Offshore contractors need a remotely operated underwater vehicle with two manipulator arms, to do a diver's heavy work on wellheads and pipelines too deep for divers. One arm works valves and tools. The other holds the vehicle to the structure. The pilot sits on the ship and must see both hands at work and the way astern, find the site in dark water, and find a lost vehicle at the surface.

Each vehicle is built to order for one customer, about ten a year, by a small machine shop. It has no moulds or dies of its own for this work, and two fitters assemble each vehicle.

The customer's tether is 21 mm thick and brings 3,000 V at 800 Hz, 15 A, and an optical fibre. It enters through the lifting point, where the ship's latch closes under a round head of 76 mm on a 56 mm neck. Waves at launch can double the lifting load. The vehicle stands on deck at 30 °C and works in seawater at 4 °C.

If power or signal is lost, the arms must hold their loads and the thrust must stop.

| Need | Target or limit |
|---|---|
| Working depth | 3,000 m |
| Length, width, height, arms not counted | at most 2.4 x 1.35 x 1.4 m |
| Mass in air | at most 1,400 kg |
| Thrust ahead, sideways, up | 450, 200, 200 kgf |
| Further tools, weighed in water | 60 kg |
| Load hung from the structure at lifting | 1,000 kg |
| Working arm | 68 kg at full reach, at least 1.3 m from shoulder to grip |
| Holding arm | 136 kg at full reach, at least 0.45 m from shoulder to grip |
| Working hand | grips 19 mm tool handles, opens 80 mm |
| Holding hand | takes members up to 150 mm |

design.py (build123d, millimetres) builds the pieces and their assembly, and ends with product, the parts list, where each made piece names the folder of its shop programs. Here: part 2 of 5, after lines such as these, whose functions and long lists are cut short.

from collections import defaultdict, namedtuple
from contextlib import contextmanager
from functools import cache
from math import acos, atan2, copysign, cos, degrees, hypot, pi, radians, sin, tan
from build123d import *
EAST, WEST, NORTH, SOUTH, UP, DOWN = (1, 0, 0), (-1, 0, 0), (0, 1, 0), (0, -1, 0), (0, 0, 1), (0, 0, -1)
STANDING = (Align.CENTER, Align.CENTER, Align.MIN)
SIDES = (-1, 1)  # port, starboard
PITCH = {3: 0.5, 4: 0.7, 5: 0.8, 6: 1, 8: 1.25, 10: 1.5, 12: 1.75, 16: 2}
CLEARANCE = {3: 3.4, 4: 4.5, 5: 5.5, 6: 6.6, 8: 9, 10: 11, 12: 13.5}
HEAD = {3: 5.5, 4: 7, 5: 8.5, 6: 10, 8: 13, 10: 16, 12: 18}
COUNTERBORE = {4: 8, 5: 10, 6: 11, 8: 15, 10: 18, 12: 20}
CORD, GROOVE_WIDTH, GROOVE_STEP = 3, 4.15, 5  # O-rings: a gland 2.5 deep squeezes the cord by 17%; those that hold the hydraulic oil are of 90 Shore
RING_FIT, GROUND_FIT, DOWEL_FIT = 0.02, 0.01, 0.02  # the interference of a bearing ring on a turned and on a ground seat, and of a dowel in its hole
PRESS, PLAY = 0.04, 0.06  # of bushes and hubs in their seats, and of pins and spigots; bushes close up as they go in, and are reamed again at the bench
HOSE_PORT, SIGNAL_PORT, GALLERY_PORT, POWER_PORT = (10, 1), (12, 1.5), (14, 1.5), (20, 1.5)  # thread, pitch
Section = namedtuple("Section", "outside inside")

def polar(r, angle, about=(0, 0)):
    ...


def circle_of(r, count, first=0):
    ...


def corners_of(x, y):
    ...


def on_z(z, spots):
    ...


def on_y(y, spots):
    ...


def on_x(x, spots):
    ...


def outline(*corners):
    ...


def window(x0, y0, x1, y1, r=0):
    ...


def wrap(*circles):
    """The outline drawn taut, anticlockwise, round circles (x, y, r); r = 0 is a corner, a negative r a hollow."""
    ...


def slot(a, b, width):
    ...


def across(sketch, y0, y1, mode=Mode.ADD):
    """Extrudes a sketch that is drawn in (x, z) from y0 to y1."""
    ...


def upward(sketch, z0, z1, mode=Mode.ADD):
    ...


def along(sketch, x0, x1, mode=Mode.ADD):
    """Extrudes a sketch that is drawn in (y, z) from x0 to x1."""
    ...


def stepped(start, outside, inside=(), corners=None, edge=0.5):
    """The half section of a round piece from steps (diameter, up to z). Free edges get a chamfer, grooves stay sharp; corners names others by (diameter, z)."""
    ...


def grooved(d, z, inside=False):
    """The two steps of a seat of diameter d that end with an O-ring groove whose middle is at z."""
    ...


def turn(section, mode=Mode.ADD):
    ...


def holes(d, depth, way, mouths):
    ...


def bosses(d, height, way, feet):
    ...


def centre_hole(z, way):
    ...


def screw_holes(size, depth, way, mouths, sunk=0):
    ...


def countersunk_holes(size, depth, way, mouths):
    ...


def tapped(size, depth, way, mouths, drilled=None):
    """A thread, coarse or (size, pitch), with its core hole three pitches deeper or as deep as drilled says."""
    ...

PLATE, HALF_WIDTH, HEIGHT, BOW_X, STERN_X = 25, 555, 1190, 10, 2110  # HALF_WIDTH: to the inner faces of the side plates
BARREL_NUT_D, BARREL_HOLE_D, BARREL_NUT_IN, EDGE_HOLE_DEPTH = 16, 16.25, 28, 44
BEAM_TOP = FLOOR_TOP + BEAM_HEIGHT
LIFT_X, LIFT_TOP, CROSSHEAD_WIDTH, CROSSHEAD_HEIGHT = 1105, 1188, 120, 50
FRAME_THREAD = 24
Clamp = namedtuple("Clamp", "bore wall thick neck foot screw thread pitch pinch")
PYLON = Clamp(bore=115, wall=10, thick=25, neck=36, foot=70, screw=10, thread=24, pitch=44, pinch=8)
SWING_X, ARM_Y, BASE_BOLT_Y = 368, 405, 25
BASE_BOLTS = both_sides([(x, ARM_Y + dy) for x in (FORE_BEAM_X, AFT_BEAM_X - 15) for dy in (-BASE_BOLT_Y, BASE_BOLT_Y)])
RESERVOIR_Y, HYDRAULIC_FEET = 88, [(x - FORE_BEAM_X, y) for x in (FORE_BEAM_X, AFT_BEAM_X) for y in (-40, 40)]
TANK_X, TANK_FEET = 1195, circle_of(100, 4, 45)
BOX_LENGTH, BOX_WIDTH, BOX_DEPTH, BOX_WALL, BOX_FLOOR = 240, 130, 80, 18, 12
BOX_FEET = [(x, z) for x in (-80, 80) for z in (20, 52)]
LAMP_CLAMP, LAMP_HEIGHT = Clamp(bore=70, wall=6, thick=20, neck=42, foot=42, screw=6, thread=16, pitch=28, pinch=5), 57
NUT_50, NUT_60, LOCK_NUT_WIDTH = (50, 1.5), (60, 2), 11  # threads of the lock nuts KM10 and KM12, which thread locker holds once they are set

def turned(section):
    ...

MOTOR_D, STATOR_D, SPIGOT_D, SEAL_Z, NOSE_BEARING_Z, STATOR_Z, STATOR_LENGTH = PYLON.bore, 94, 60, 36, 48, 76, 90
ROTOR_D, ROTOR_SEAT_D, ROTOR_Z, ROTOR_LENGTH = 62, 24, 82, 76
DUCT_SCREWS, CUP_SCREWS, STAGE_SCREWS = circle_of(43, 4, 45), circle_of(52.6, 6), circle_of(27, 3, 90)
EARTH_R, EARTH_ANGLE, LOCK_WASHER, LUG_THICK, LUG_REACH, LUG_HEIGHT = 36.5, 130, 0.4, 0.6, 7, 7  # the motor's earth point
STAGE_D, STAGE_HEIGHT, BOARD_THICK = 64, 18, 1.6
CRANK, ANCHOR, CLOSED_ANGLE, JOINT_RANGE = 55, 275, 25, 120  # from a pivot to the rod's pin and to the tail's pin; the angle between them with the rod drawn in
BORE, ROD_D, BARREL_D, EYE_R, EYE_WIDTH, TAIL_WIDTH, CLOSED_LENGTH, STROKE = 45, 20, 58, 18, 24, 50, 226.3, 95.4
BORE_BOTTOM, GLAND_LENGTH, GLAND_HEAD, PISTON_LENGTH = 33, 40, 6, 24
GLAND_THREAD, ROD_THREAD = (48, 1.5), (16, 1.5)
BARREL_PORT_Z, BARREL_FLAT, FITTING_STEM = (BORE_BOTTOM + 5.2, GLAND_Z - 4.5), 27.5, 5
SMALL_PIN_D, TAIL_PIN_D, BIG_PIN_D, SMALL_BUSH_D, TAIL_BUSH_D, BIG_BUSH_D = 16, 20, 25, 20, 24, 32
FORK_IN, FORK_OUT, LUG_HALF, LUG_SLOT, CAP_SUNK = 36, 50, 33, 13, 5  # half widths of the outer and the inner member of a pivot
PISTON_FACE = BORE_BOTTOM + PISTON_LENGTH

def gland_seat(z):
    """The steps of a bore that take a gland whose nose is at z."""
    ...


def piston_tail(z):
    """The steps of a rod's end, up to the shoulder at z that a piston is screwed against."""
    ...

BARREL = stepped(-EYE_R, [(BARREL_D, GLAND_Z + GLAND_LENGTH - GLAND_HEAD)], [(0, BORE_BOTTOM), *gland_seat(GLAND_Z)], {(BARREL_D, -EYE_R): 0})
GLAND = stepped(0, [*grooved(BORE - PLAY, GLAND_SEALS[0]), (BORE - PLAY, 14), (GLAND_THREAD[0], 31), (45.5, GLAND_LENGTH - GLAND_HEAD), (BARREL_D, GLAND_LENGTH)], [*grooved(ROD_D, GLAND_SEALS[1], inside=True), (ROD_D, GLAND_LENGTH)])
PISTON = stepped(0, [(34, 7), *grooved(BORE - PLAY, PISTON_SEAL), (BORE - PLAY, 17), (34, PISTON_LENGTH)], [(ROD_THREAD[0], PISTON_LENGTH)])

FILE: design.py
PISTON_ROD = stepped(BORE_BOTTOM + 2, [*piston_tail(PISTON_FACE), (ROD_D - PLAY, CLOSED_LENGTH - EYE_R - 4), (2 * EYE_R, CLOSED_LENGTH + EYE_R)], corners={(2 * EYE_R, CLOSED_LENGTH + EYE_R): EYE_R, (ROD_THREAD[0], BORE_BOTTOM + 2): -1})
ROD_BUSH = stepped(-EYE_WIDTH / 2, [(SMALL_BUSH_D + PRESS, EYE_WIDTH / 2)], [(SMALL_PIN_D, EYE_WIDTH / 2)])
TAIL_SLEEVE = stepped(-FORK_IN + 0.2, [(TAIL_BUSH_D - 0.5, -TAIL_WIDTH / 2), (TAIL_BUSH_D + PRESS, TAIL_WIDTH / 2), (TAIL_BUSH_D + 3, FORK_IN - 0.2)], [(TAIL_PIN_D, FORK_IN - 0.2)])
BUSH_FLANGE_D, BUSH_FLANGE = 42, 2.85
PIVOT_BUSH = stepped(-18, [(BIG_BUSH_D + PRESS, 0), (BUSH_FLANGE_D, BUSH_FLANGE)], [(BIG_PIN_D, BUSH_FLANGE)])
Pin = namedtuple("Pin", "name d grip head screw cap")
PIVOT_PIN, TAIL_PIN, ROD_PIN = Pin("Pivot pin", BIG_PIN_D, 2 * FORK_OUT, 34, 8, 6), Pin("Tail pin", TAIL_PIN_D, 2 * FORK_OUT, 25, 6, 5), Pin("Rod pin", SMALL_PIN_D, 2 * (LUG_HALF - CAP_SUNK), 25, 6, 5)
PIN_FLOAT, PIN_THREAD = 0.3, 17


def pin_section(pin):
    end = pin.grip + PIN_FLOAT
    return stepped(-4, [(pin.head, 0), (pin.d - PLAY, end)], [(0, end - PIN_THREAD - 4), (pin.screw - PITCH[pin.screw], end - PIN_THREAD), (pin.screw, end)], {(pin.d - PLAY, end): -1, (pin.screw - PITCH[pin.screw], end - PIN_THREAD): 0})


def cap_section(pin):
    return stepped(0, [(pin.head, pin.cap)], [(CLEARANCE[pin.screw], pin.cap)], {(CLEARANCE[pin.screw], pin.cap): CLEARANCE[pin.screw] / 2 - 1.12 * pin.screw, (CLEARANCE[pin.screw], 0): 0})


def eye(d, width, z, z0, z1):
    """Two flats from z0 to z1, and the seat of the bush at z."""
    for side in SIDES:
        upward(window(-BARREL_D, side * width / 2, BARREL_D, side * BARREL_D), z0, z1, Mode.SUBTRACT)
    holes(d, width, NORTH, [(0, -width / 2, z)])


def make_cylinder_barrel():
    """Its eye is wide, so that the tail pin is loaded close to the cheeks."""
    flank = [(EYE_R + 9, 12, -9), (BARREL_D / 2 + 1, 30, 0), (BARREL_D / 2 + 1, CLOSED_LENGTH, 0)]
    with BuildPart() as barrel:
        turn(BARREL)
        across(wrap((0, 0, EYE_R), *flank, *[(-x, z, r) for x, z, r in flank[::-1]]), -BARREL_D, BARREL_D, Mode.INTERSECT)
        eye(TAIL_BUSH_D, TAIL_WIDTH, 0, -EYE_R, 15)
        holes(18, 5, EAST, [(BARREL_FLAT, 0, z) for z in BARREL_PORT_Z])
        holes(HOSE_PORT[0], 8, WEST, [(BARREL_FLAT, 0, z) for z in BARREL_PORT_Z])
    return barrel.part


def make_piston_rod():
    with BuildPart() as rod:
        turn(PISTON_ROD)
        centre_hole(PISTON_ROD.outside[0][1], UP)
        eye(SMALL_BUSH_D, EYE_WIDTH, CLOSED_LENGTH, CLOSED_LENGTH - EYE_R - 4, CLOSED_LENGTH + EYE_R)
    return rod.part


def make_gland():
    with BuildPart() as gland:
        turn(GLAND)
        holes(4.5, 5, DOWN, on_z(GLAND_LENGTH, circle_of(19, 2)))  # for a pin spanner
    return gland.part


def make_piston():
    with BuildPart() as piston:
        turn(PISTON)
        holes(4.5, 5, UP, on_z(0, circle_of(12.5, 2)))  # for a pin spanner
    return piston.part


def make_rod_bush():
    return turned(ROD_BUSH)


def make_tail_sleeve():
    return turned(TAIL_SLEEVE)


def make_pivot_bush():
    return turned(PIVOT_BUSH)


def make_pivot_pin():
    return turned(pin_section(PIVOT_PIN))


def make_tail_pin():
    return turned(pin_section(TAIL_PIN))


def make_rod_pin():
    return turned(pin_section(ROD_PIN))


def make_pivot_cap():
    return turned(cap_section(PIVOT_PIN))


def make_pin_cap():
    return turned(cap_section(TAIL_PIN))


# ======================================================================== arm links

SWING_TO_SHOULDER, UPPER_ARM, ELBOW_OFFSET, FOREARM, KNUCKLE = 120, 550, 130, 500, 72
SHOULDER_LOW, ELBOW_LOW, ROLL_RANGE = -37, -165, 270  # the ends at which the rods are drawn in, from the link before
SHOULDER_POSE, ELBOW_POSE, WRIST_POSE, PORT_POSE, JAW_POSE, TILT_POSE = 8, -59, -29, 65, 33, -40
NOSE_R, LUG_R, LOBE_R, CHEEK_LOW, CHANNEL_R = 40, 36, 18, -45, 9.5
SHOULDER_TAIL_ANGLE, ELBOW_TAIL_ANGLE = -5, 177
SHOULDER_TAIL, ELBOW_TAIL = polar(ANCHOR, SHOULDER_TAIL_ANGLE), polar(ANCHOR, ELBOW_TAIL_ANGLE, (UPPER_ARM, 0))
SHOULDER_CRANK = polar(CRANK, SHOULDER_LOW + SHOULDER_TAIL_ANGLE - CLOSED_ANGLE, (SWING_TO_SHOULDER, 0))
ELBOW_CRANK = polar(CRANK, ELBOW_TAIL_ANGLE + CLOSED_ANGLE - ELBOW_LOW)
MIDDLE_CRANK = polar(CRANK, 180 + CLOSED_ANGLE + JOINT_RANGE / 2)  # wrist pitch, which goes as far each way
PORT_OUTBOARD, STARBOARD_OUTBOARD = 45, 54  # here each swing cylinder's stroke ends, short of the side plate; the rest of the range lies inboard
SWING_LOW = dict(zip(SIDES, (-PORT_OUTBOARD, STARBOARD_OUTBOARD - JOINT_RANGE)))  # both arms swing to port as their rods are drawn in
SWING_CRANK = {side: polar(CRANK, 180 + CLOSED_ANGLE - low) for side, low in SWING_LOW.items()}
ENCODER_R, ENCODER_THREAD = 28, (12, 1)
ARM_TOP, ARM_WEB, BOOM_TOP, BOOM_LENGTH, FOREARM_TOP = 50, 7, 32, 370, 45
BASE_LOW, BASE_WEB, BASE_WEB_AFT, BASE_LENGTH = 56, 68, 55, 328  # the web is thickest at its fore end, where the swung arm twists the fork
SHOULDER_Z = BEAM_TOP + BASE_LOW
ROLL_FACE, FOREARM_FLOOR, FOREARM_SCREWS, ROLL_PILOT_D, HOSE_WAY_D = 168, 16, corners_of(18, 29.5), 40, 24
LUG_FACE, LUG_FOOT, LUG_SCREWS = 73, 12, [(x, y) for x in (-33, 100) for y in (-23, 23)]  # LUG_FACE: from the roll axis
WRIST_D, WRIST_SCREWS, KNUCKLE_FLANGE = 108, [polar(48, side * 90 + k * 30) for side in SIDES for k in (-1, 0, 1)], 12
WRIST_CLAMP, WRIST_CLAMP_HEIGHT, WRIST_CLAMP_X, PORT_WRIST_X = Clamp(bore=WRIST_D, wall=7, thick=25, neck=64, foot=64, screw=8, thread=12, pitch=44, pinch=8), 72, [200, 345], 170
LATTICE_X = [75, 120, 165, 210, 335, 380, 425, 470]


def fork_holes(pivots, tails, encoders=()):
    holes(BIG_PIN_D, 2 * BASE_LOW, NORTH, on_y(-BASE_LOW, pivots))
    holes(TAIL_PIN_D, 2 * BASE_LOW, NORTH, on_y(-BASE_LOW, tails))
    if encoders:
        holes(ENCODER_THREAD[0], FORK_OUT - FORK_IN, NORTH, on_y(FORK_IN, encoders))


def channel(x0, x1, web_x0, web_x1, roof):
    """Hollows a link from below, and leaves a web above roof from web_x0 to web_x1."""
    across(window(x0, -100, x1, roof), -FORK_IN, FORK_IN, Mode.SUBTRACT)
    for a, b in ((x0, web_x0), (web_x1, x1)):
        if a < b:
            upward(window(a - CHANNEL_R * (a == x0), -FORK_IN, b + CHANNEL_R * (b == x1), FORK_IN, CHANNEL_R), 0, 100, Mode.SUBTRACT)


def lattice(places, low, high):
    for x in places:
        across(slot((x + 10, high), (x - 10, low), 17), -FORK_OUT, FORK_OUT, Mode.SUBTRACT)  # the ends are as round as the cutter


def make_arm_base():
    """A fork that lies on its side: its cheek at -Y is bolted to the beams."""
    with BuildPart() as base:
        across(wrap((0, 0, NOSE_R), (-70, BASE_WEB - 20, 20), (10 - BASE_LENGTH, BASE_WEB_AFT - 10, 10), (10 - BASE_LENGTH, CHEEK_LOW + 13, 10), (-70, CHEEK_LOW + 23, 20)), -BASE_LOW, FORK_OUT)
        channel(-BASE_LENGTH, 2 * NOSE_R, -BASE_LENGTH, -75, FORK_IN)
        fork_holes([(0, 0)], [(-ANCHOR, 0)], [(-ENCODER_R, 0)])
        for x, pin in ((0, PIVOT_PIN), (-ANCHOR, TAIL_PIN)):
            holes(pin.head + 2, BASE_LOW - FORK_OUT, NORTH, [(x, -BASE_LOW, 0)])
        holes(12, BASE_LOW - FORK_IN, NORTH, [(SWING_X - x, -BASE_LOW, y - ARM_Y) for x, y in BASE_BOLTS if y > 0])
    return base.part


def lug_holes(pivot, crank, axis=NORTH):
    """Seats for two flanged bushes at the pivot, and the rod pin's hole with its head and cap sunk."""
    way = Vector(axis)
    holes(BIG_BUSH_D, 2 * LUG_HALF, way, [Vector(pivot) - way * LUG_HALF])
    holes(SMALL_PIN_D, 2 * LUG_HALF, way, [Vector(crank) - way * LUG_HALF])
    for side in SIDES:
        holes(ROD_PIN.head + 1, CAP_SUNK, way * side, [Vector(crank) + way * side * (LUG_HALF - CAP_SUNK)])


def swing_yoke(side):
    """The two yokes differ only in the angle of the swing crank."""
    swing_crank, neck = (SWING_CRANK[side][0], -SWING_CRANK[side][1]), 60
    with BuildPart() as yoke:
        upward(wrap((0, 0, LUG_HALF), (neck, -LUG_HALF, 0), (neck, LUG_HALF, 0), (38, LUG_HALF + 15, -15), (*swing_crank, LOBE_R)), -LUG_HALF, LUG_HALF)
        across(wrap((SWING_TO_SHOULDER, 0, LUG_HALF), (neck, LUG_HALF, 0), (neck, -LUG_HALF, 0), (90, -LUG_HALF - 15, -15), (*SHOULDER_CRANK, LOBE_R)), -LUG_HALF, LUG_HALF)
        across(window(-2 * LUG_R, -LUG_SLOT, 30, LUG_SLOT, CHANNEL_R), -100, 100, Mode.SUBTRACT)
        upward(window(SWING_TO_SHOULDER - 30, -LUG_SLOT, 200, LUG_SLOT, CHANNEL_R), -100, 100, Mode.SUBTRACT)
        lug_holes((0, 0, 0), (*swing_crank, 0), UP)
        lug_holes((SWING_TO_SHOULDER, 0, 0), *on_y(0, [SHOULDER_CRANK]))
    return yoke.part


def make_swing_yoke():
    return swing_yoke(1)


def make_port_swing_yoke():
    return swing_yoke(-1)


def make_upper_arm():
    with BuildPart() as arm:
        across(wrap((0, 0, NOSE_R), (90, CHEEK_LOW + 30, 30), (UPPER_ARM - 90, CHEEK_LOW + 30, 30), (UPPER_ARM, 0, NOSE_R), (UPPER_ARM - 60, ARM_TOP - 30, 30), (60, ARM_TOP - 30, 30)), -FORK_OUT, FORK_OUT)
        channel(-2 * NOSE_R, UPPER_ARM + 2 * NOSE_R, 70, UPPER_ARM - 70, ARM_TOP - ARM_WEB)
        lattice(LATTICE_X, -22, 22)
        fork_holes([(0, 0), (UPPER_ARM, 0)], [SHOULDER_TAIL, ELBOW_TAIL], [(ENCODER_R, 0), (UPPER_ARM - ENCODER_R, 0)])
    return arm.part


def make_port_boom():
    with BuildPart() as boom:
        across(wrap((0, 0, BOOM_TOP), (90, CHEEK_LOW + 30, 30), (BOOM_LENGTH - 70, CHEEK_LOW + 30, 30), (BOOM_LENGTH - 8, BOOM_TOP - 8, 8)), -FORK_OUT, FORK_OUT)
        channel(-2 * NOSE_R, BOOM_LENGTH + NOSE_R, 70, BOOM_LENGTH + NOSE_R, BOOM_TOP - ARM_WEB)
        lattice(LATTICE_X[:4], -22, 8)
        fork_holes([(0, 0)], [SHOULDER_TAIL])
        screw_holes(8, ARM_WEB, DOWN, [(x, side * WRIST_CLAMP.pitch / 2, BOOM_TOP) for x in WRIST_CLAMP_X for side in SIDES])
    return boom.part


def make_elbow_lug():
    face = ELBOW_OFFSET - LUG_FACE
    foot, x0, x1 = face - LUG_FOOT, LUG_SCREWS[0][0] - 12, LUG_SCREWS[-1][0] + 12
    with BuildPart() as lug:
        across(wrap((0, 0, LUG_HALF), (*ELBOW_CRANK, LOBE_R), (x1 - 22, foot - 10, -10), (x1, foot, 0), (x1, face, 0), (x0, face, 0), (x0, foot, 0)), -LUG_HALF, LUG_HALF)
        across(window(-2 * LUG_R, -2 * LUG_R, 2 * x1, 28), -LUG_SLOT, LUG_SLOT, Mode.SUBTRACT)
        across(window(x0 - 1, -2 * LUG_R, LUG_SCREWS[0][0] + COUNTERBORE[8] / 2, foot), -LUG_HALF, LUG_HALF, Mode.SUBTRACT)
        lug_holes((0, 0, 0), *on_y(0, [ELBOW_CRANK]))
        screw_holes(8, LUG_FOOT, DOWN, on_z(face, LUG_SCREWS))
    return lug.part


def make_forearm():
    """Its origin is the wrist's pivot."""
    root = ROLL_FACE - FOREARM
    with BuildPart() as arm:
        across(wrap((0, 0, NOSE_R), (-80, FOREARM_TOP - 30, 30), (root, FOREARM_TOP, 0), (root, CHEEK_LOW, 0), (-80, CHEEK_LOW + 30, 30)), -FORK_OUT, FORK_OUT)
        upward(window(root + FOREARM_FLOOR, -FORK_IN, 2 * NOSE_R, FORK_IN, CHANNEL_R), -100, FOREARM_TOP - ARM_WEB, Mode.SUBTRACT)
        upward(window(-70, -FORK_IN, 2 * NOSE_R, FORK_IN, CHANNEL_R), 0, 100, Mode.SUBTRACT)
        for side in SIDES:
            across(slot((-205, 0), (-95, 0), 28), side * (FORK_OUT - 1) - 1, side * (FORK_OUT - 1) + 1, Mode.SUBTRACT)  # recess for the type plate
        fork_holes([(0, 0)], [(-ANCHOR, 0)], [(-ENCODER_R, 0)])
        screw_holes(10, FOREARM_FLOOR, EAST, on_x(root, FOREARM_SCREWS))
        holes(HOSE_WAY_D, FOREARM_FLOOR, EAST, [(root, 0, 0)])
        holes(ROLL_PILOT_D, 4, EAST, [(root, 0, 0)])
    return arm.part


def make_wrist_knuckle():
    back = KNUCKLE - KNUCKLE_FLANGE
    with BuildPart() as knuckle:
        across(wrap((0, 0, LUG_HALF), (*MIDDLE_CRANK, LOBE_R), (back - 20, -LUG_HALF - 10, -10), (back, -LUG_HALF, 0), (back, LUG_HALF, 0)), -LUG_HALF, LUG_HALF)
        bosses(WRIST_D, KNUCKLE_FLANGE, EAST, [(back, 0, 0)])
        upward(window(-2 * LUG_R, -LUG_SLOT, 30, LUG_SLOT, CHANNEL_R), -100, 100, Mode.SUBTRACT)
        lug_holes((0, 0, 0), *on_y(0, [MIDDLE_CRANK]))
        screw_holes(6, KNUCKLE_FLANGE, EAST, on_x(back, [(y, z) for z, y in WRIST_SCREWS]))
    return knuckle.part


# ======================================================================== forearm roll: Z along the forearm, the elbow's lug at -X

ROLL_D, ROLL_BORE, ROLL_Z0, ROLL_Z1, ROLL_SHAFT_D = 160, 110, -45, 137, 50
ROLL_CAP_FLANGE, ROLL_CAP_SPIGOT, ROLL_CAP_SEAL, ROLL_CAP_SCREWS, ROLL_BEARING = 12, 25, 5, circle_of(66, 8), (50, 80, 20)
ROLL_PORT_Z, ROLL_PORT_FLAT, ROLL_LEAD, ROLL_SHAFT_SEALS = (-14, 106), 78, 48, (-29, 121)
GUIDE_PINS, GUIDE_PIN, GUIDE_SEAT, GUIDE_HOLE_D = circle_of(46, 8), (12, 80), 14, 12.25
ROLL_PISTON_Z, ROLL_PISTON_LENGTH, ROLL_PISTON_SEALS, SPLINE_NUT, SPLINE_SLEEVE = 11, 83, (66, 74), (72, 30), (62, -16, 57)
NUT_FLANGE, NUT_SCREWS = (108, 13), circle_of(44.5, 8, 22.5)
CIRCLIP, CIRCLIP_GROOVE = (47, 58, 3), 3.15  # DIN 471, 50 x 3; one at each end of the sleeve takes its thrust of 75 kN
SLEEVE_PIN, SLEEVE_PIN_Z, SLEEVE_PIN_R = (8, 12), -7, 17  # four pins in slots take its torque
SLEEVE_PINS = [((x, y, SLEEVE_PIN_Z), (x, y, 0)) for x, y in circle_of(SLEEVE_PIN_R, 4)]
COVER_Z, COVER_END, COVER_SCREWS, COVER_SUNK = ROLL_Z0 - ROLL_CAP_FLANGE, 55, circle_of(48, 4, 45), 14
COVER_SEAL, COVER_SEAL_Z, RESOLVER, RESOLVER_Z = (30, 62, 7), 14, (30, 56, 10), 21
ROLL_FLANGE, COVER_SLOT_Z, ROLL_SEAL = 15, 44, (58, 88, 4)  # both bearings are packed full of grease behind lip seals, whose give evens out the depth's pressure

ROLL_HOUSING = stepped(ROLL_Z0, [(ROLL_D, -2), (ROLL_D - 8, 6), (ROLL_D, 42), (ROLL_D - 8, 58), (ROLL_D, 118), (ROLL_D - 10, ROLL_Z1)], [(ROLL_BORE, ROLL_Z1)], {(ROLL_BORE, ROLL_Z0): -1.5, (ROLL_BORE, ROLL_Z1): -1.5})
ROLL_CAP = stepped(-ROLL_CAP_FLANGE, [(ROLL_D - 14, 0), *grooved(ROLL_BORE - PLAY, ROLL_CAP_SEAL), (ROLL_BORE - PLAY, ROLL_CAP_SPIGOT)], [(ROLL_BEARING[1] - RING_FIT, 8), (70, 9), (ROLL_SHAFT_D + 0.2, ROLL_CAP_SPIGOT)])
ROLL_SHAFT = stepped(COVER_Z - RESOLVER_Z - RESOLVER[2],
                     [(RESOLVER[0] + RING_FIT, -70), (NUT_50[0], -58), (47.5, -55), *grooved(ROLL_SHAFT_D, ROLL_SHAFT_SEALS[0]),
                      (ROLL_SHAFT_D, SPLINE_SLEEVE[1] - CIRCLIP_GROOVE), (CIRCLIP[0], SPLINE_SLEEVE[1]), (ROLL_SHAFT_D, SPLINE_SLEEVE[2]), (CIRCLIP[0], SPLINE_SLEEVE[2] + CIRCLIP_GROOVE),
                      *grooved(ROLL_SHAFT_D, ROLL_SHAFT_SEALS[1]), (ROLL_SHAFT_D + RING_FIT, ROLL_Z1 + ROLL_CAP_FLANGE),
                      (ROLL_SEAL[0], ROLL_FACE - ROLL_FLANGE), (100, ROLL_FACE), (ROLL_PILOT_D - PLAY, ROLL_FACE + 3)], [(HOSE_WAY_D, ROLL_FACE + 3)])
ROLL_PISTON = stepped(0, [*grooved(ROLL_BORE - 0.1, ROLL_PISTON_SEALS[0]), (ROLL_BORE - 0.1, 72), (100, ROLL_PISTON_LENGTH)],
                      [(SPLINE_NUT[0] + PLAY, SPLINE_NUT[1] + 0.5), (SPLINE_SLEEVE[0] + 4, 68), *grooved(ROLL_SHAFT_D + 0.2, ROLL_PISTON_SEALS[1], inside=True), (ROLL_SHAFT_D + 0.2, ROLL_PISTON_LENGTH)])
SENSOR_COVER = stepped(0, [(110, COVER_END)], [(76, COVER_SEAL_Z), (COVER_SEAL[1], RESOLVER_Z), (RESOLVER[1], RESOLVER_Z + RESOLVER[2]), (52, COVER_END - 4), (0, COVER_END)], {(110, COVER_END): -3})


def make_roll_housing():
    with BuildPart() as housing:
        turn(ROLL_HOUSING)
        upward(window(-ROLL_D, -ROLL_D, -LUG_FACE, ROLL_D), ROLL_Z0, ROLL_Z1, Mode.SUBTRACT)
        tapped(8, 15, EAST, [(-LUG_FACE, y, z) for z, y in LUG_SCREWS], drilled=17.5)
        tapped(8, 15, UP, on_z(ROLL_Z0, ROLL_CAP_SCREWS))
        tapped(8, 15, DOWN, on_z(ROLL_Z1, ROLL_CAP_SCREWS))
        holes(18, 5, NORTH, [(0, ROLL_PORT_FLAT, z) for z in ROLL_PORT_Z])
        tapped(HOSE_PORT, 10, SOUTH, [(0, ROLL_PORT_FLAT, z) for z in ROLL_PORT_Z], drilled=26)
    return housing.part


def make_roll_cap():
    with BuildPart() as cap:
        turn(ROLL_CAP)
        screw_holes(8, ROLL_CAP_FLANGE, DOWN, on_z(0, ROLL_CAP_SCREWS))
        holes(GUIDE_PIN[0] - DOWEL_FIT, GUIDE_SEAT, DOWN, on_z(ROLL_CAP_SPIGOT, GUIDE_PINS))
        tapped(5, 11, UP, on_z(-ROLL_CAP_FLANGE, COVER_SCREWS))
    return cap.part


def make_roll_shaft():
    with BuildPart() as shaft:
        turn(ROLL_SHAFT)
        holes(10, ROLL_FLANGE, DOWN, on_z(ROLL_FACE, [(z, y) for y, z in FOREARM_SCREWS]))
        for foot, way in SLEEVE_PINS:
            holes(SLEEVE_PIN[0] - DOWEL_FIT, SLEEVE_PIN[1], way, [foot])
    return shaft.part


def make_roll_piston():
    with BuildPart() as piston:
        turn(ROLL_PISTON)
        holes(GUIDE_HOLE_D, 58, UP, on_z(0, GUIDE_PINS))
        tapped(8, 15, UP, on_z(0, NUT_SCREWS))
    return piston.part


def make_sensor_cover():
    with BuildPart() as cover:
        turn(SENSOR_COVER)
        screw_holes(5, COVER_END, DOWN, on_z(COVER_END, COVER_SCREWS), COVER_SUNK)
        across(slot((-10, COVER_SLOT_Z), (10, COVER_SLOT_Z), 13), 15, 60, Mode.SUBTRACT)  # the hoses come in here
    return cover.part


# ======================================================================== wrist: Z from the housing's rear face; the shaft is also the jaws' cylinder

WRIST_LENGTH, WRIST_BEARING_Z, MOTOR_FLANGE, MOTOR_BODY, MOTOR_SEAL = 195, (65, 170), 20, 46, 8  # the front bearing is packed full of grease between its seals; the rear one runs in oil
GALLERY_Z, RING_GALLERY, UNION_SEALS, WRIST_PORT_FLAT, WRIST_SEAL = (105, 150), (57, 6), (90, 127, 162), 52.5, (68, 85, 8)
DRAIN_Z = 55  # the room between motor and shaft is open to the reservoir, so neither the sea nor a leak thrusts the shaft
WRIST_PORT_Z = (*GALLERY_Z, DRAIN_Z)
UNION_D, UNION_ROOT, UNION_GROOVE = 60, 52.5, 3.2  # the rotary union's cap seals lie in grooves of ISO 7425-1's section 3.75 x 3.2
COAT_GROWTH, UNION_LEAD_IN = 0.04, 4  # hard anodising closes the union's bore; the seals go in over its rounded mouth
UNION_BORE, UNION_LAND = UNION_D + PLAY + COAT_GROWTH, UNION_D - PLAY  # coated, the bore lies within the seals' H9 and passes the shaft's rear seat
CAP_SEAL, ENERGISER_CORD = (57, UNION_BORE, 3), 2.62  # a PTFE ring runs in the bore, and the O-ring under it presses it out
SHAFT_Z0, SHAFT_FLANGE_Z, SHAFT_FACE, JAW_BORE_BOTTOM, TANG = 50, 197, 209, 102, (14, 30, 10)
JAW_GLAND_Z, JAW_PISTON_FACE, GRIPPER_PILOT_D, GRIPPER_SCREWS, GRIPPER_BASE = SHAFT_FACE - GLAND_LENGTH, 126, 70, corners_of(17, 38), 14
PALM_Z = SHAFT_FACE + GRIPPER_BASE


def union_groove(z, root=UNION_ROOT, width=UNION_GROOVE):
    """A land of the rotary union, and the groove after it whose middle is at z."""
    return [(UNION_LAND, z - width / 2), (root, z + width / 2)]


WRIST_HOUSING = stepped(0, [(WRIST_D, WRIST_LENGTH)], [(85 - RING_FIT, WRIST_BEARING_Z[0] + 13), (77, WRIST_BEARING_Z[0] + 14), (UNION_BORE, WRIST_BEARING_Z[1] - 1), (77, WRIST_BEARING_Z[1]), (85 - RING_FIT, WRIST_LENGTH)],
                        {(UNION_BORE, WRIST_BEARING_Z[1] - 1): UNION_LEAD_IN})
WRIST_SHAFT = stepped(SHAFT_Z0, [(NUT_60[0], 63), (57, 67), (60, WRIST_BEARING_Z[0] + 13),
                                 *union_groove(UNION_SEALS[0]), *union_groove(GALLERY_Z[0], *RING_GALLERY), *union_groove(UNION_SEALS[1]), *union_groove(GALLERY_Z[1], *RING_GALLERY), *union_groove(UNION_SEALS[2]),
                                 (UNION_LAND, WRIST_BEARING_Z[1]), (60 + RING_FIT, WRIST_BEARING_Z[1] + 13), (WRIST_SEAL[0], SHAFT_FLANGE_Z), (100, SHAFT_FACE), (GRIPPER_PILOT_D - PLAY, SHAFT_FACE + 3)],
                      [(0, JAW_BORE_BOTTOM), *gland_seat(JAW_GLAND_Z), (BARREL_D + 1, SHAFT_FACE + 3)], {(60, SHAFT_Z0): -1.5})


def make_wrist_housing():
    with BuildPart() as housing:
        turn(WRIST_HOUSING)
        tapped(6, 15, UP, on_z(0, WRIST_SCREWS))
        holes(18, 5, WEST, [(-WRIST_PORT_FLAT, 0, z) for z in WRIST_PORT_Z])
        tapped(HOSE_PORT, 10, EAST, [(-WRIST_PORT_FLAT, 0, z) for z in GALLERY_Z], drilled=25)
        holes(HOSE_PORT[0], 12, EAST, [(-WRIST_PORT_FLAT, 0, DRAIN_Z)])
    return housing.part


def make_wrist_shaft():
    with BuildPart() as shaft:
        turn(WRIST_SHAFT)
        upward(slot((0, -TANG[1] / 2), (0, TANG[1] / 2), TANG[0] + 0.2), SHAFT_Z0, SHAFT_Z0 + TANG[2] + 1, Mode.SUBTRACT)
        holes(8, SHAFT_FACE - SHAFT_FLANGE_Z, DOWN, on_z(SHAFT_FACE, GRIPPER_SCREWS))
        holes(4, 12, WEST, [(30, 0, z) for z in GALLERY_Z])
    return shaft.part


# ======================================================================== grippers: Z from the palm, the jaws open along X

LINK, LINK_SWING, LINK_HALF, CHEEK_HALF, GRIP_PIN_D, TOE_PIN_D, HUB_R, TOE_R = 70, 44, 20, 30, 12, 10, 12, 10
DRIVE_PIVOT, IDLER_PIVOT, TOE = (38, 23), (13, 56), 26  # TOE: the bell crank's inner arm
JAW_TIP, HANDLE_D, HANDLE_Z, CROSSHEAD_SIZE = 172, 19, 158, (45, 16, 24)  # the jaws close round a 19 mm tool handle
LINK_LEAN = 90 - LINK_SWING / 2
FINGER_TINES, FINGER_GRIP = [(-21, -7), (22, 36)], (23, -14, 98)  # the load lies in the hollow of the tines


def toe_at(opening):
    return polar(TOE, 180 + LINK_SWING / 2 - opening, DRIVE_PIVOT)


TOE_Z = PALM_Z + toe_at(0)[1]
JAW_ROD = stepped(JAW_PISTON_FACE - 22, [*piston_tail(JAW_PISTON_FACE), (ROD_D - PLAY, TOE_Z - CROSSHEAD_SIZE[2] / 2), (CROSSHEAD_SIZE[0], TOE_Z + CROSSHEAD_SIZE[2] / 2)], corners={(ROD_THREAD[0], JAW_PISTON_FACE - 22): -1})
JAW_STROKE = toe_at(LINK_SWING)[1] - toe_at(0)[1]
STOP_LENGTH = round(JAW_GLAND_Z - JAW_PISTON_FACE - JAW_STROKE, 1)
STOP_TUBE = stepped(0, [(30, STOP_LENGTH)], [(ROD_D, STOP_LENGTH)])
GRIP_PIN = stepped(-2.5, [(17, 0), (GRIP_PIN_D - PLAY, 2 * CHEEK_HALF + 0.3), (9, 2 * CHEEK_HALF + 1.6), (GRIP_PIN_D - PLAY, 2 * CHEEK_HALF + 3.6)])  # groove for a DIN 6799 clip

PALM = stepped(-GRIPPER_BASE, [(100, 0)], [(GRIPPER_PILOT_D, 3.5 - GRIPPER_BASE), (0, 0)], edge=0)


def make_jaw_rod():
    with BuildPart() as rod:
        turn(JAW_ROD)
        centre_hole(JAW_ROD.outside[0][1], UP)
        for side in SIDES:
            upward(window(-50, side * CROSSHEAD_SIZE[1] / 2, 50, side * 50), TOE_Z - CROSSHEAD_SIZE[2] / 2, TOE_Z + CROSSHEAD_SIZE[2], Mode.SUBTRACT)
            across(slot((side * (DRIVE_PIVOT[0] - TOE - 0.3), TOE_Z), (side * (toe_at(0)[0] + 0.3), TOE_Z), TOE_PIN_D + 0.1), -20, 20, Mode.SUBTRACT)
    return rod.part


def make_stop_tube():
    """Is bonded to the rod ahead of the piston, and ends the stroke with the jaws wide open."""
    return turned(STOP_TUBE)


def make_gripper_pin():
    with BuildPart() as part:
        turn(GRIP_PIN)
        centre_hole(GRIP_PIN.outside[-1][1], DOWN)
    return part.part


def mirrored(spot):
    return [spot, (-spot[0], spot[1])]


def gripper_body(pivots, crown):
    foot, root = 39, 5.4
    with BuildPart() as body:
        turn(PALM)
        upward(slot((-7, 0), (7, 0), 36), -GRIPPER_BASE, 0, Mode.SUBTRACT)  # the crosshead passes here
        side = [(foot + 0.5, -1, 0), (foot + 0.5, 0, 0), (foot, root, -root), (*DRIVE_PIVOT, HUB_R)]
        cheek = wrap(*side, *crown, *[(-x, z, r) for x, z, r in side[::-1]])
        across(cheek, LINK_HALF + 0.25, CHEEK_HALF)
        across(cheek, -CHEEK_HALF, -LINK_HALF - 0.25)
        holes(GRIP_PIN_D, 2 * CHEEK_HALF, NORTH, on_y(-CHEEK_HALF, [spot for pivot in pivots for spot in mirrored(pivot)]))
        holes(12, 2 * CHEEK_HALF, NORTH, on_y(-CHEEK_HALF, mirrored(toe_at(JAW_POSE))))  # the toe pins go in through these
        screw_holes(8, GRIPPER_BASE, DOWN, on_z(0, GRIPPER_SCREWS))
    return body.part


def make_parallel_gripper_body():
    return gripper_body([DRIVE_PIVOT, IDLER_PIVOT], [(*spot, HUB_R) for spot in mirrored(IDLER_PIVOT)])


def make_finger_gripper_body():
    return gripper_body([DRIVE_PIVOT], [(*spot, HUB_R) for spot in mirrored((14, 30))])


def bell_crank(half, *arm):
    """The hub at the origin with its forked toe toward -X, and an arm that is wrapped round the given circles."""
    across(wrap((-TOE, 0, TOE_R), (0, 0, HUB_R), *arm, (-13.5, 19, -7)), -half, half)
    across(window(-2 * TOE, -2 * TOE, -HUB_R - 0.5, 18), -CROSSHEAD_SIZE[1] / 2 - 0.5, CROSSHEAD_SIZE[1] / 2 + 0.5, Mode.SUBTRACT)
    holes(GRIP_PIN_D, 2 * half, NORTH, [(0, -half, 0)])
    holes(TOE_PIN_D - DOWEL_FIT, 2 * half, NORTH, [(-TOE, -half, 0)])


def make_drive_link():
    end = polar(LINK, LINK_LEAN)
    with BuildPart() as link:
        bell_crank(LINK_HALF, (*end, HUB_R))
        holes(GRIP_PIN_D, 2 * LINK_HALF, NORTH, on_y(-LINK_HALF, [end]))
    return link.part


def make_idler_link():
    with BuildPart() as link:
        across(slot((0, 0), (0, LINK), 2 * TOE_R), -LINK_HALF, LINK_HALF)
        holes(GRIP_PIN_D, 2 * LINK_HALF, NORTH, on_y(-LINK_HALF, [(0, 0), (0, LINK)]))
    return link.part


def make_parallel_jaw():
    """Drawn closed, in the palm's coordinates."""
    outer, inner, root = (DRIVE_PIVOT[0], DRIVE_PIVOT[1] + LINK), (IDLER_PIVOT[0], IDLER_PIVOT[1] + LINK), IDLER_PIVOT[1] + LINK + TOE_R + 6
    with BuildPart() as jaw:
        across(wrap((*outer, HUB_R), (26, root - 4, 14), (7, JAW_TIP - 4, 4), (0.2, JAW_TIP, 0), (0.2, inner[1] - 8, 0)), -CHEEK_HALF, CHEEK_HALF)
        along(outline((-CHEEK_HALF, 0), (CHEEK_HALF, 0), (CHEEK_HALF, root + 2), (13, JAW_TIP), (-13, JAW_TIP), (-CHEEK_HALF, root + 2)), -10, 60, Mode.INTERSECT)
        along(window(-LINK_HALF - 0.25, 0, LINK_HALF + 0.25, root, 6.5), -10, 60, Mode.SUBTRACT)
        holes(HANDLE_D, 2 * CHEEK_HALF, NORTH, [(-2, -CHEEK_HALF, HANDLE_Z)])
        holes(GRIP_PIN_D, 2 * CHEEK_HALF, NORTH, on_y(-CHEEK_HALF, [outer, inner]))
    return jaw.part


def make_finger():
    """Two hooked tines on a bridge; they mesh with those of the finger opposite."""
    (a, b), (c, half), bridge = *FINGER_TINES, (42, 64)
    with BuildPart() as finger:
        bell_crank(half, (-15, 95, 60), (18, 153, 5), (-45, 98, -68))
        for side in SIDES:
            along(window(side * LINK_HALF, -50, side * 60, bridge[0], 6.5), -60, 60, Mode.SUBTRACT)
        for y0, y1 in ((-60, a), (b, c)):
            along(window(y0, bridge[1], y1, 200, 6.5), -60, 60, Mode.SUBTRACT)
    return finger.part


# ======================================================================== pressure housings and oil-filled boxes

Vessel = namedtuple("Vessel", "d bore length cap screws sunk")
POD, TANK = Vessel(200, 160, 340, 40, circle_of(90.5, 6), 22), Vessel(320, 290, 400, 25, circle_of(153, 8, 22.5), 7)
SEAL_LAND, VESSEL_SPIGOT, VESSEL_SEAL = 2, 16, 8
POD_PORTS, TANK_PORTS = circle_of(58, 8, 22.5), [polar(105, angle) for angle in (-110, -50, 0, 50, 110)]
TANK_OIL_PORT, POD_EARTH, TANK_EARTH = polar(120, 210), (0, -25), (-85, 55)
TRAY_SIZE, TRAY_THICK, TRAY_FLANGE, TRAY_SCREWS, TRAY_NOTCH, TRAY_NOTCH_R = (130, 270), 3, 34, [(-25, 20), (25, 20)], (40, 16), 4
TRAY_UNITS, TRAY_UNIT_SIZE, TRAY_UNIT_SCREWS, TRAY_BOARD_Z = {"Converter": 225, "Multiplexer": 65}, (100, 45, 80), [(-38, 0), (38, 0)], 150
RECTIFIER_SIZE, RECTIFIER_SCREWS = (110, 120, 18), [(0, -50), (0, 50)]
STANDOFF, BOX_BOARD, BOX_BOARD_SCREWS, JUNCTION_STUDS = 8, (190, 80, 2.4), corners_of(88, 33), [(-22, 28), (-2, 28)]
BOX_SCREWS = [(x, side * (BOX_WIDTH / 2 - 6)) for x in (-108, -42, 42, 108) for side in SIDES] + [(side * (BOX_LENGTH / 2 - 6), 0) for side in SIDES]
LID_THICK, LID_PORTS, REBATE, GASKET_THICK = 12, [(x, y) for y in (-23, 23) for x in (-85, -51, -17, 17, 51, 85)], (6, 1.6), 2
NODE_PLUGS, BUS_PLUG, VALVE_PLUGS = {"bus": (-26, 0), "stage": (-6.25, -24)}, (-86, 6), [(23 * k, 23) for k in range(-3, 4)]  # on the boards
THRUSTER_OUTLETS, BUS_INLET, BUS_OUTLETS = [(-72 + 20 * k, -31) for k in range(6)], (58, 31), [(56 + 20 * (k % 2), 16 - 11.5 * (k // 2)) for k in range(9)]
MANIFOLD_THICK, MANIFOLD_SUNK, STATIONS, STATION_Y, MANIFOLD_PORT, MANIFOLD_OIL_PORT = 70, 52, [28 * k for k in range(-3, 4)], -20, (0, 25), (40, 25)
CAVITY_D, CAVITY_DEPTH, GALLERIES, SERVICE_PORTS, SERVICE_WAY_D = 16, 61, (19, 43), (31, 55), 5  # return and pressure; lands of 3 part the four ways in each cavity


def tube_section(vessel):
    land = vessel.bore + SEAL_LAND
    return stepped(0, [(vessel.d, vessel.length)], [(land, 20), (vessel.bore, vessel.length - 20), (land, vessel.length)], {(land, 0): -1.5, (land, vessel.length): -1.5, (vessel.bore, 20): 0, (vessel.bore, vessel.length - 20): 0})


def end_cap_section(vessel):
    spigot = vessel.bore + SEAL_LAND - 0.1
    return stepped(-VESSEL_SPIGOT, [*grooved(spigot, -VESSEL_SEAL), (spigot, 0), (vessel.d, vessel.cap)], corners={(spigot, -VESSEL_SPIGOT): -1})


def vessel_tube(vessel):
    with BuildPart() as tube:
        turn(tube_section(vessel))
        tapped(6, 15, UP, on_z(0, vessel.screws))
        tapped(6, 15, DOWN, on_z(vessel.length, vessel.screws))
    return tube.part


def end_cap(vessel):
    turn(end_cap_section(vessel))
    screw_holes(6, vessel.cap, DOWN, on_z(vessel.cap, vessel.screws), vessel.sunk)


def make_pod_tube():
    return vessel_tube(POD)


def make_tank_tube():
    return vessel_tube(TANK)


def make_pod_bottom():
    with BuildPart() as cap:
        end_cap(POD)
    return cap.part


def make_pod_head():
    with BuildPart() as cap:
        end_cap(POD)
        tapped(SIGNAL_PORT, 16, DOWN, on_z(POD.cap, POD_PORTS), drilled=POD.cap + VESSEL_SPIGOT)
        tapped(6, 15, UP, on_z(-VESSEL_SPIGOT, TRAY_SCREWS))
        tapped(3, 8, UP, on_z(-VESSEL_SPIGOT, [POD_EARTH]))
    return cap.part


def make_tank_bottom():
    with BuildPart() as cap:
        end_cap(TANK)
        tapped(10, FRAME_THREAD, DOWN, on_z(TANK.cap, TANK_FEET))
        tapped(16, 24, UP, [(0, 0, -VESSEL_SPIGOT)])
    return cap.part


def make_tank_head():
    through = TANK.cap + VESSEL_SPIGOT
    with BuildPart() as cap:
        end_cap(TANK)
        tapped(POWER_PORT, 16, DOWN, on_z(TANK.cap, TANK_PORTS), drilled=through)
        tapped(POWER_PORT, 20, DOWN, [(LIFT_X - TANK_X, 0, TANK.cap)], drilled=through)
        tapped(SIGNAL_PORT, 16, DOWN, on_z(TANK.cap, [TANK_OIL_PORT]), drilled=through)
        tapped(6, 15, UP, on_z(-VESSEL_SPIGOT, RECTIFIER_SCREWS))
        tapped(3, 8, UP, on_z(-VESSEL_SPIGOT, [TANK_EARTH]))
    return cap.part


def tray_holes():
    """As (across, down from the cap) on the upright of the tray, with their diameters."""
    return [(x, z, CLEARANCE[5]) for z in TRAY_UNITS.values() for x, _ in TRAY_UNIT_SCREWS] + [(x, TRAY_BOARD_Z - y, 3) for x, y in STAGE_SCREWS]


def make_card_tray():
    """Hangs from the pod's head by its flange, which points to +Y."""
    t, (width, length) = TRAY_THICK, TRAY_SIZE
    with BuildPart() as tray:
        along(outline((0, -length), (t, -length), (t, -t, t), (TRAY_FLANGE, -t), (TRAY_FLANGE, 0), (0, 0, 2 * t)), -width / 2, width / 2)
        screw_holes(6, t, DOWN, on_z(0, TRAY_SCREWS))
        for side in SIDES:
            upward(window(side * TRAY_NOTCH[0], TRAY_NOTCH[1], side * width, 2 * TRAY_FLANGE, TRAY_NOTCH_R), -t, 0, Mode.SUBTRACT)  # the wires pass here
        for x, z, d in tray_holes():
            holes(d, t, NORTH, [(x, 0, -z)])
    return tray.part


def box_opening(grown=0):
    x, y = BOX_LENGTH / 2 - BOX_WALL + grown, BOX_WIDTH / 2 - BOX_WALL + grown
    return window(-x, -y, x, y, 12 + grown)


def box_outline():
    return window(-BOX_LENGTH / 2, -BOX_WIDTH / 2, BOX_LENGTH / 2, BOX_WIDTH / 2, 8)


def make_oil_box():
    """A junction box under its lid, a valve pack's cover under a manifold."""
    with BuildPart() as box:
        upward(box_outline(), 0, BOX_DEPTH)
        upward(box_opening(), BOX_FLOOR, BOX_DEPTH, Mode.SUBTRACT)
        upward(box_opening(REBATE[0]), BOX_DEPTH - REBATE[1], BOX_DEPTH, Mode.SUBTRACT)
        tapped(5, 15, DOWN, on_z(BOX_DEPTH, BOX_SCREWS))
        tapped(3, 7, DOWN, on_z(BOX_FLOOR, BOX_BOARD_SCREWS))
        tapped(6, 11, SOUTH, on_y(BOX_WIDTH / 2, BOX_FEET))
    return box.part


def make_box_gasket():
    with BuildPart() as gasket:
        upward(box_opening(REBATE[0] - 0.5), 0, GASKET_THICK)
        upward(box_opening(0.5), 0, GASKET_THICK, Mode.SUBTRACT)
    return gasket.part


def make_junction_lid():
    with BuildPart() as lid:
        upward(box_outline(), 0, LID_THICK)
        screw_holes(5, LID_THICK, UP, on_z(0, BOX_SCREWS))
        holes(SIGNAL_PORT[0], LID_THICK, UP, on_z(0, LID_PORTS))
        tapped(3, 6, UP, [(0, 0, 0)])  # earth point
    return lid.part


def make_manifold():
    """Seven cartridge cavities on a pressure and a return gallery, each with two service ports on the face at -Y."""
    with BuildPart() as block:
        upward(box_outline(), 0, MANIFOLD_THICK)
        screw_holes(5, MANIFOLD_THICK, DOWN, on_z(MANIFOLD_THICK, BOX_SCREWS), MANIFOLD_SUNK)
        cavities = [(x, STATION_Y, 0) for x in STATIONS]
        holes(CAVITY_D, CAVITY_DEPTH, UP, cavities)
        tapped(POWER_PORT, 8, UP, cavities, drilled=11.5)
        for side in SIDES:
            tapped(GALLERY_PORT, 12, (-side, 0, 0), [(side * BOX_LENGTH / 2, STATION_Y, z) for z in GALLERIES], drilled=BOX_LENGTH / 2)
        ports = [(x, -BOX_WIDTH / 2, z) for x in STATIONS for z in SERVICE_PORTS]
        holes(SERVICE_WAY_D, BOX_WIDTH / 2 + STATION_Y, NORTH, ports)
        tapped(HOSE_PORT, 10, NORTH, ports)
        tapped(SIGNAL_PORT, 16, DOWN, on_z(MANIFOLD_THICK, [MANIFOLD_PORT, MANIFOLD_OIL_PORT]), drilled=MANIFOLD_THICK)
    return block.part


def box_board():
    with BuildPart() as board:
        upward(window(-BOX_BOARD[0] / 2, -BOX_BOARD[1] / 2, BOX_BOARD[0] / 2, BOX_BOARD[1] / 2, 5), 0, BOX_BOARD[2])
        holes(3.2, BOX_BOARD[2], UP, on_z(0, BOX_BOARD_SCREWS))
    return board.part


def make_junction_board():
    with BuildPart() as board:
        add(box_board())
        holes(4.2, BOX_BOARD[2], UP, on_z(0, JUNCTION_STUDS))
    return board.part


def make_valve_board():
    return box_board()


# ======================================================================== lamps and camera platform

LAMP_BACK, LAMP_FRONT, LAMP_WALL, GLASS_D, GLASS_THICK, BEZEL_THREAD, LED_SIZE = -35, 45, 12, 56, 12, (68, 1.5), (44, 14)
GLASS_Z = LAMP_FRONT - GLASS_THICK
LAMP_HOUSING = stepped(LAMP_BACK, [(LAMP_CLAMP.bore, 27), (65.5, 30), (BEZEL_THREAD[0], LAMP_FRONT - 0.5)],
                       [(SIGNAL_PORT[0], LAMP_BACK + LAMP_WALL), (30, GLASS_Z - LED_SIZE[1] - 2), (LED_SIZE[0] + 0.2, GLASS_Z), *grooved(GLASS_D + 0.2, GLASS_Z + 5, inside=True), (GLASS_D + 0.2, LAMP_FRONT - 0.5)], {(LAMP_CLAMP.bore, LAMP_BACK): -3, (SIGNAL_PORT[0], LAMP_BACK + LAMP_WALL): 0})
LAMP_BEZEL = stepped(30, [(80, LAMP_FRONT + 5)], [(BEZEL_THREAD[0], LAMP_FRONT - 3), (BEZEL_THREAD[0] + 0.5, LAMP_FRONT), (48, LAMP_FRONT + 5)], {(80, LAMP_FRONT + 5): -3, (48, LAMP_FRONT + 5): -2})
PAN_LENGTH, PAN_FLANGE, TILT_CASE, TILT_DROP, TILT_FLANGE_Y, TILT_SCREWS = 80, 10, (84, 70, 180), 140, 47, circle_of(18, 3, 0)
HANGER_SCREWS, CAMERA_PLATE, CLAMP_SPOTS = corners_of(32, 25), 6, [(25, 55), (25, -58)]  # a lamp above a camera, ahead of the tilt axis


def make_lamp_housing():
    return turned(LAMP_HOUSING)


def make_lamp_bezel():
    return turned(LAMP_BEZEL)


def make_camera_plate():
    with BuildPart() as plate:
        upward(window(-28, -92, 42, 90, 10), 0, CAMERA_PLATE)
        screw_holes(5, CAMERA_PLATE, UP, on_z(0, TILT_SCREWS))
        screw_holes(6, CAMERA_PLATE, UP, [(x, y + side * LAMP_CLAMP.pitch / 2, 0) for x, y in CLAMP_SPOTS for side in SIDES])
        holes(16, CAMERA_PLATE, UP, [(-8, y, 0) for y in (-70, -44, 44, 70)])
    return plate.part


# ======================================================================== bought parts, modelled simply to their sizes

KEY = {3: 2.5, 4: 3, 5: 4, 6: 5, 8: 6, 10: 8, 12: 10}
LAMP_LEAD_Z, PLUG_HEIGHT, POWER_PLUG_HEIGHT, NIPPLE_HEIGHT = LAMP_BACK - 26, 26, 32, 22
MOTOR_PUMP, RESERVOIR, HYDRAULIC_HEIGHT = (-30, 430, 150), (-20, 340, 140), 88  # from, to, diameter
UNIT_BOSS = 220, 90  # along the unit, and above its axis
MOTOR_PORTS, CAMERA_BACK = (150, 210), 60
COMPENSATOR_Z, TERMINATION_HEIGHT, SONAR_HEIGHT, SONAR_BOOT, BEACON_HEIGHT, FLASHER_HEIGHT, SONAR_HEAD = (-150, 110), 190, 235, 50, 310, 330, (140, 120, 78)


def hexagon(across_flats, z0, z1, mode=Mode.ADD):
    upward(outline(*circle_of(across_flats / 2 / cos(pi / 6), 6)), z0, z1, mode)


@cache
def make_cap_screw(size, length):
    with BuildPart() as screw:
        turn(stepped(-length, [(size, 0), (HEAD[size], size)], corners={(size, -length): -min(0.6, 0.12 * size), (HEAD[size], size): -0.1 * size}, edge=0))
        hexagon(KEY[size], 0.45 * size, size, Mode.SUBTRACT)
    return screw.part


@cache
def make_washer_screw(size, length, washer):
    """The washer's underside is at z = 0."""
    d, thick = washer
    with BuildPart() as screw:
        turn(stepped(thick - length, [(size, 0), (d, thick), (HEAD[size], thick + size)], corners={(size, thick - length): -0.6, (HEAD[size], thick + size): -0.1 * size}, edge=0))
        hexagon(KEY[size], thick + 0.45 * size, thick + size, Mode.SUBTRACT)
    return screw.part


@cache
def make_countersunk_screw(size, length):
    with BuildPart() as screw:
        turn(Section([(size / 2, -length, -0.1 * size), (size / 2, -0.62 * size), (1.12 * size, 0)], [(0, -length), (0, 0)]))
        hexagon(KEY[size] - 1, -0.44 * size, 0, Mode.SUBTRACT)
    return screw.part


@cache
def make_ring(bore, outside, width):
    return turned(stepped(0, [(outside, width)], [(bore, width)], edge=0.5 * (width > 2)))


@cache
def make_o_ring(bore, cord=CORD):
    with BuildPart() as ring:
        Torus((bore + cord) / 2, cord / 2)
    return ring.part


@cache
def make_dowel(d, length):
    return turned(stepped(0, [(d, length)], corners={(d, 0): -0.1 * d, (d, length): -0.1 * d}))


def make_disc(d, thick):
    return turned(stepped(0, [(d, thick)]))


def make_led_module():
    d, height = LED_SIZE
    return turned(stepped(0, [(d, height)], [(0, 4), (20, height)], {(20, height): -9}, edge=0))


def make_stop_nut():
    with BuildPart() as nut:
        hexagon(18, 0, 10.8)
        turn(stepped(10.8, [(17, 14.4)], corners={(17, 14.4): -1.2}, edge=0))
        holes(12, 14.4, UP, [(0, 0, 0)])
    return nut.part


def make_lock_nut(bore, nose, outside):
    with BuildPart() as nut:
        turn(stepped(0, [(nose, 2), (outside, LOCK_NUT_WIDTH)], [(bore, LOCK_NUT_WIDTH)], edge=0))
        with PolarLocations(outside / 2, 4):
            Box(5, 6, 3 * LOCK_NUT_WIDTH, mode=Mode.SUBTRACT)
    return nut.part


def make_barrel_nut():
    with BuildPart() as nut:
        Cylinder(BARREL_NUT_D / 2, PLATE, align=STANDING)
        holes(8, BARREL_NUT_D, EAST, [(-BARREL_NUT_D / 2, 0, PLATE / 2)])
    return nut.part


def make_e_clip():
    with BuildPart() as clip:
        turn(stepped(0, [(18.5, 1.1)], [(9, 1.1)], edge=0))
        upward(window(0, -3.8, 10, 3.8), 0, 1.1, Mode.SUBTRACT)
    return clip.part


def make_circlip():
    bore, outside, thick = CIRCLIP
    with BuildPart() as clip:
        turn(stepped(0, [(outside, thick)], [(bore, thick)], edge=0))
        upward(window(0, -2, outside, 2), 0, thick, Mode.SUBTRACT)
        holes(2.5, thick, UP, on_z(0, [polar((bore + outside) / 4, side * 11) for side in SIDES]))
    return clip.part


def make_roll_seal():
    """Ordered to size. It grips the shaft, and its lip runs on the cap's face."""
    bore, outside, width = ROLL_SEAL
    return turned(stepped(0, [(outside, width)], [(outside - 6, 1), (bore, width)], edge=0))


def screwed_in(d, stem, flats, collar, body):
    """A fitting on a threaded stem that points to -Z: a hexagon, then round steps."""
    with BuildPart() as part:
        hexagon(flats, 0, collar)
        turn(stepped(-stem, [(d, collar), *body]))
    return part.part


def make_signal_connector():
    return screwed_in(SIGNAL_PORT[0], 11, 19, 7, [(17, 18), (12, PLUG_HEIGHT)])


def make_power_connector():
    return turned(stepped(-12, [(POWER_PORT[0], 0), (48, 6), (30, 22), (20, POWER_PLUG_HEIGHT)], corners={(48, 6): -2}))


def make_banjo():
    return screwed_in(HOSE_PORT[0], FITTING_STEM, 14, 4, [(15, 13)])


def make_hose_nipple():
    return screwed_in(HOSE_PORT[0], 8, 14, 6, [(11, NIPPLE_HEIGHT)])


def make_supply_nipple():
    return screwed_in(GALLERY_PORT[0], 10, 17, 6, [(14, NIPPLE_HEIGHT)])


def make_gallery_plug():
    return screwed_in(GALLERY_PORT[0], 10, 17, 3, [(14, 4.5)])


def make_port_plug():
    return screwed_in(HOSE_PORT[0], 8, 14, 3, [(11, 4.5)])


def make_oil_nipple():
    return screwed_in(SIGNAL_PORT[0], 11, 14, 6, [(8, NIPPLE_HEIGHT)])


def make_earth_lug():
    """A ring terminal with its crimp barrel bent upright."""
    with BuildPart() as lug:
        upward(wrap((0, 0, 3.2), (0, LUG_REACH, 2)), 0, LUG_THICK)
        with Locations((0, LUG_REACH, 0)):
            Cylinder(1.6, LUG_HEIGHT, align=STANDING)
        holes(3.2, LUG_THICK, UP, [(0, 0, 0)])
    return lug.part


def make_encoder_head():
    return screwed_in(ENCODER_THREAD[0], FORK_OUT - FORK_IN, 17, 4, [(13, 7)])


def make_standoff():
    with BuildPart() as standoff:
        hexagon(5.5, 0, STANDOFF)
        bosses(3, 5, DOWN, [(0, 0, 0)])
        holes(3, 6, DOWN, [(0, 0, STANDOFF)])
    return standoff.part


def make_cartridge_valve():
    """The waists of its nose let the galleries pass."""
    with BuildPart() as valve:
        turn(stepped(-CAVITY_DEPTH + 1, [(15.9, -57.5), (10, -52.5), (15.9, -49), (10, -37), (15.9, -33.5), (10, -28.5), (15.9, -25), (10, -13), (15.9, -7), (POWER_PORT[0], 0), (25, 32)], edge=0))
        hexagon(13, 32, 38)
    return valve.part


def make_power_stage():
    with BuildPart() as stage:
        Cylinder(STAGE_D / 2, STAGE_HEIGHT - 4, align=STANDING)
        bosses(6, STAGE_HEIGHT, UP, on_z(0, STAGE_SCREWS))
        screw_holes(3, STAGE_HEIGHT, UP, on_z(0, STAGE_SCREWS))
    return stage.part


def make_stator():
    return turned(stepped(0, [(STATOR_D, STATOR_LENGTH - 7), (STATOR_D - 6, STATOR_LENGTH)], [(ROTOR_D + 2, STATOR_LENGTH)]))


def make_spline_sleeve():
    d, z0, z1 = SPLINE_SLEEVE
    with BuildPart() as sleeve:
        turn(stepped(z0, [(d, z1)], [(ROLL_SHAFT_D, z1)]))
        for cut in (across, along):
            cut(slot((0, SLEEVE_PIN_Z - 1), (0, SLEEVE_PIN_Z + 1), SLEEVE_PIN[0]), -d, d, Mode.SUBTRACT)
    return sleeve.part


def make_spline_nut():
    d, thick = NUT_FLANGE
    with BuildPart() as nut:
        turn(stepped(-thick, [(d, 0), SPLINE_NUT], [(SPLINE_SLEEVE[0] + 0.2, SPLINE_NUT[1])]))
        holes(GUIDE_HOLE_D, thick, DOWN, on_z(0, GUIDE_PINS))
        countersunk_holes(8, thick, UP, on_z(-thick, NUT_SCREWS))
    return nut.part


def make_wrist_motor():
    with BuildPart() as motor:
        turn(stepped(-MOTOR_FLANGE, [(WRIST_D, 0), *grooved(84.9, MOTOR_SEAL), (84.9, MOTOR_BODY)], [(0, 10), (36.2, MOTOR_BODY)]))
        screw_holes(6, MOTOR_FLANGE, DOWN, on_z(0, WRIST_SCREWS))
        for angle in MOTOR_PORTS:
            holes(18, 5, (*polar(1, angle), 0), [(*polar(WRIST_PORT_FLAT, angle), -MOTOR_FLANGE / 2)])
            holes(HOSE_PORT[0], 9, (*polar(-1, angle), 0), [(*polar(WRIST_PORT_FLAT, angle), -MOTOR_FLANGE / 2)])
    return motor.part


def make_wrist_motor_shaft():
    with BuildPart() as shaft:
        turn(stepped(10.1, [(36, SHAFT_Z0 - 0.5)]))
        upward(slot((0, -TANG[1] / 2), (0, TANG[1] / 2), TANG[0]), SHAFT_Z0 - 5 + 1.5, SHAFT_Z0 + TANG[2])
    return shaft.part


def hydraulic_unit(steps, start):
    """A round unit that lies along X on two feet; the boss on top takes the pump's feed, or the reservoir's suction hose."""
    with BuildPart() as unit:
        x0 = start
        for d, x1 in steps:
            bosses(d, x1 - x0, EAST, [(x0, 0, HYDRAULIC_HEIGHT)])
            x0 = x1
        for x in {x for x, _ in HYDRAULIC_FEET}:
            upward(window(x - 18, -55, x + 18, 55, 5), 0, HYDRAULIC_HEIGHT - 20)
        bosses(30, UNIT_BOSS[1], UP, [(UNIT_BOSS[0], 0, HYDRAULIC_HEIGHT)])
        holes(10, FRAME_THREAD, UP, on_z(0, HYDRAULIC_FEET))
    return unit.part


def make_motor_pump():
    return hydraulic_unit([(120, MOTOR_PUMP[0] + 20), (MOTOR_PUMP[2], 290), (MOTOR_PUMP[2] + 12, 310), (110, MOTOR_PUMP[1])], MOTOR_PUMP[0])


def make_reservoir():
    return hydraulic_unit([(RESERVOIR[2] + 10, 0), (RESERVOIR[2], 260), (RESERVOIR[2] + 10, 275), (80, RESERVOIR[1])], RESERVOIR[0])


def make_compensator():
    return turned(stepped(COMPENSATOR_Z[0], [(14, -125), (PYLON.bore, 90), (PYLON.bore + 12, COMPENSATOR_Z[1])], corners={(PYLON.bore, -125): 18}))


def make_transformer():
    return turned(stepped(-20, [(16, 0), (200, 20), (272, 290), (200, 310)], corners={(272, 20): 20, (272, 290): 20}))
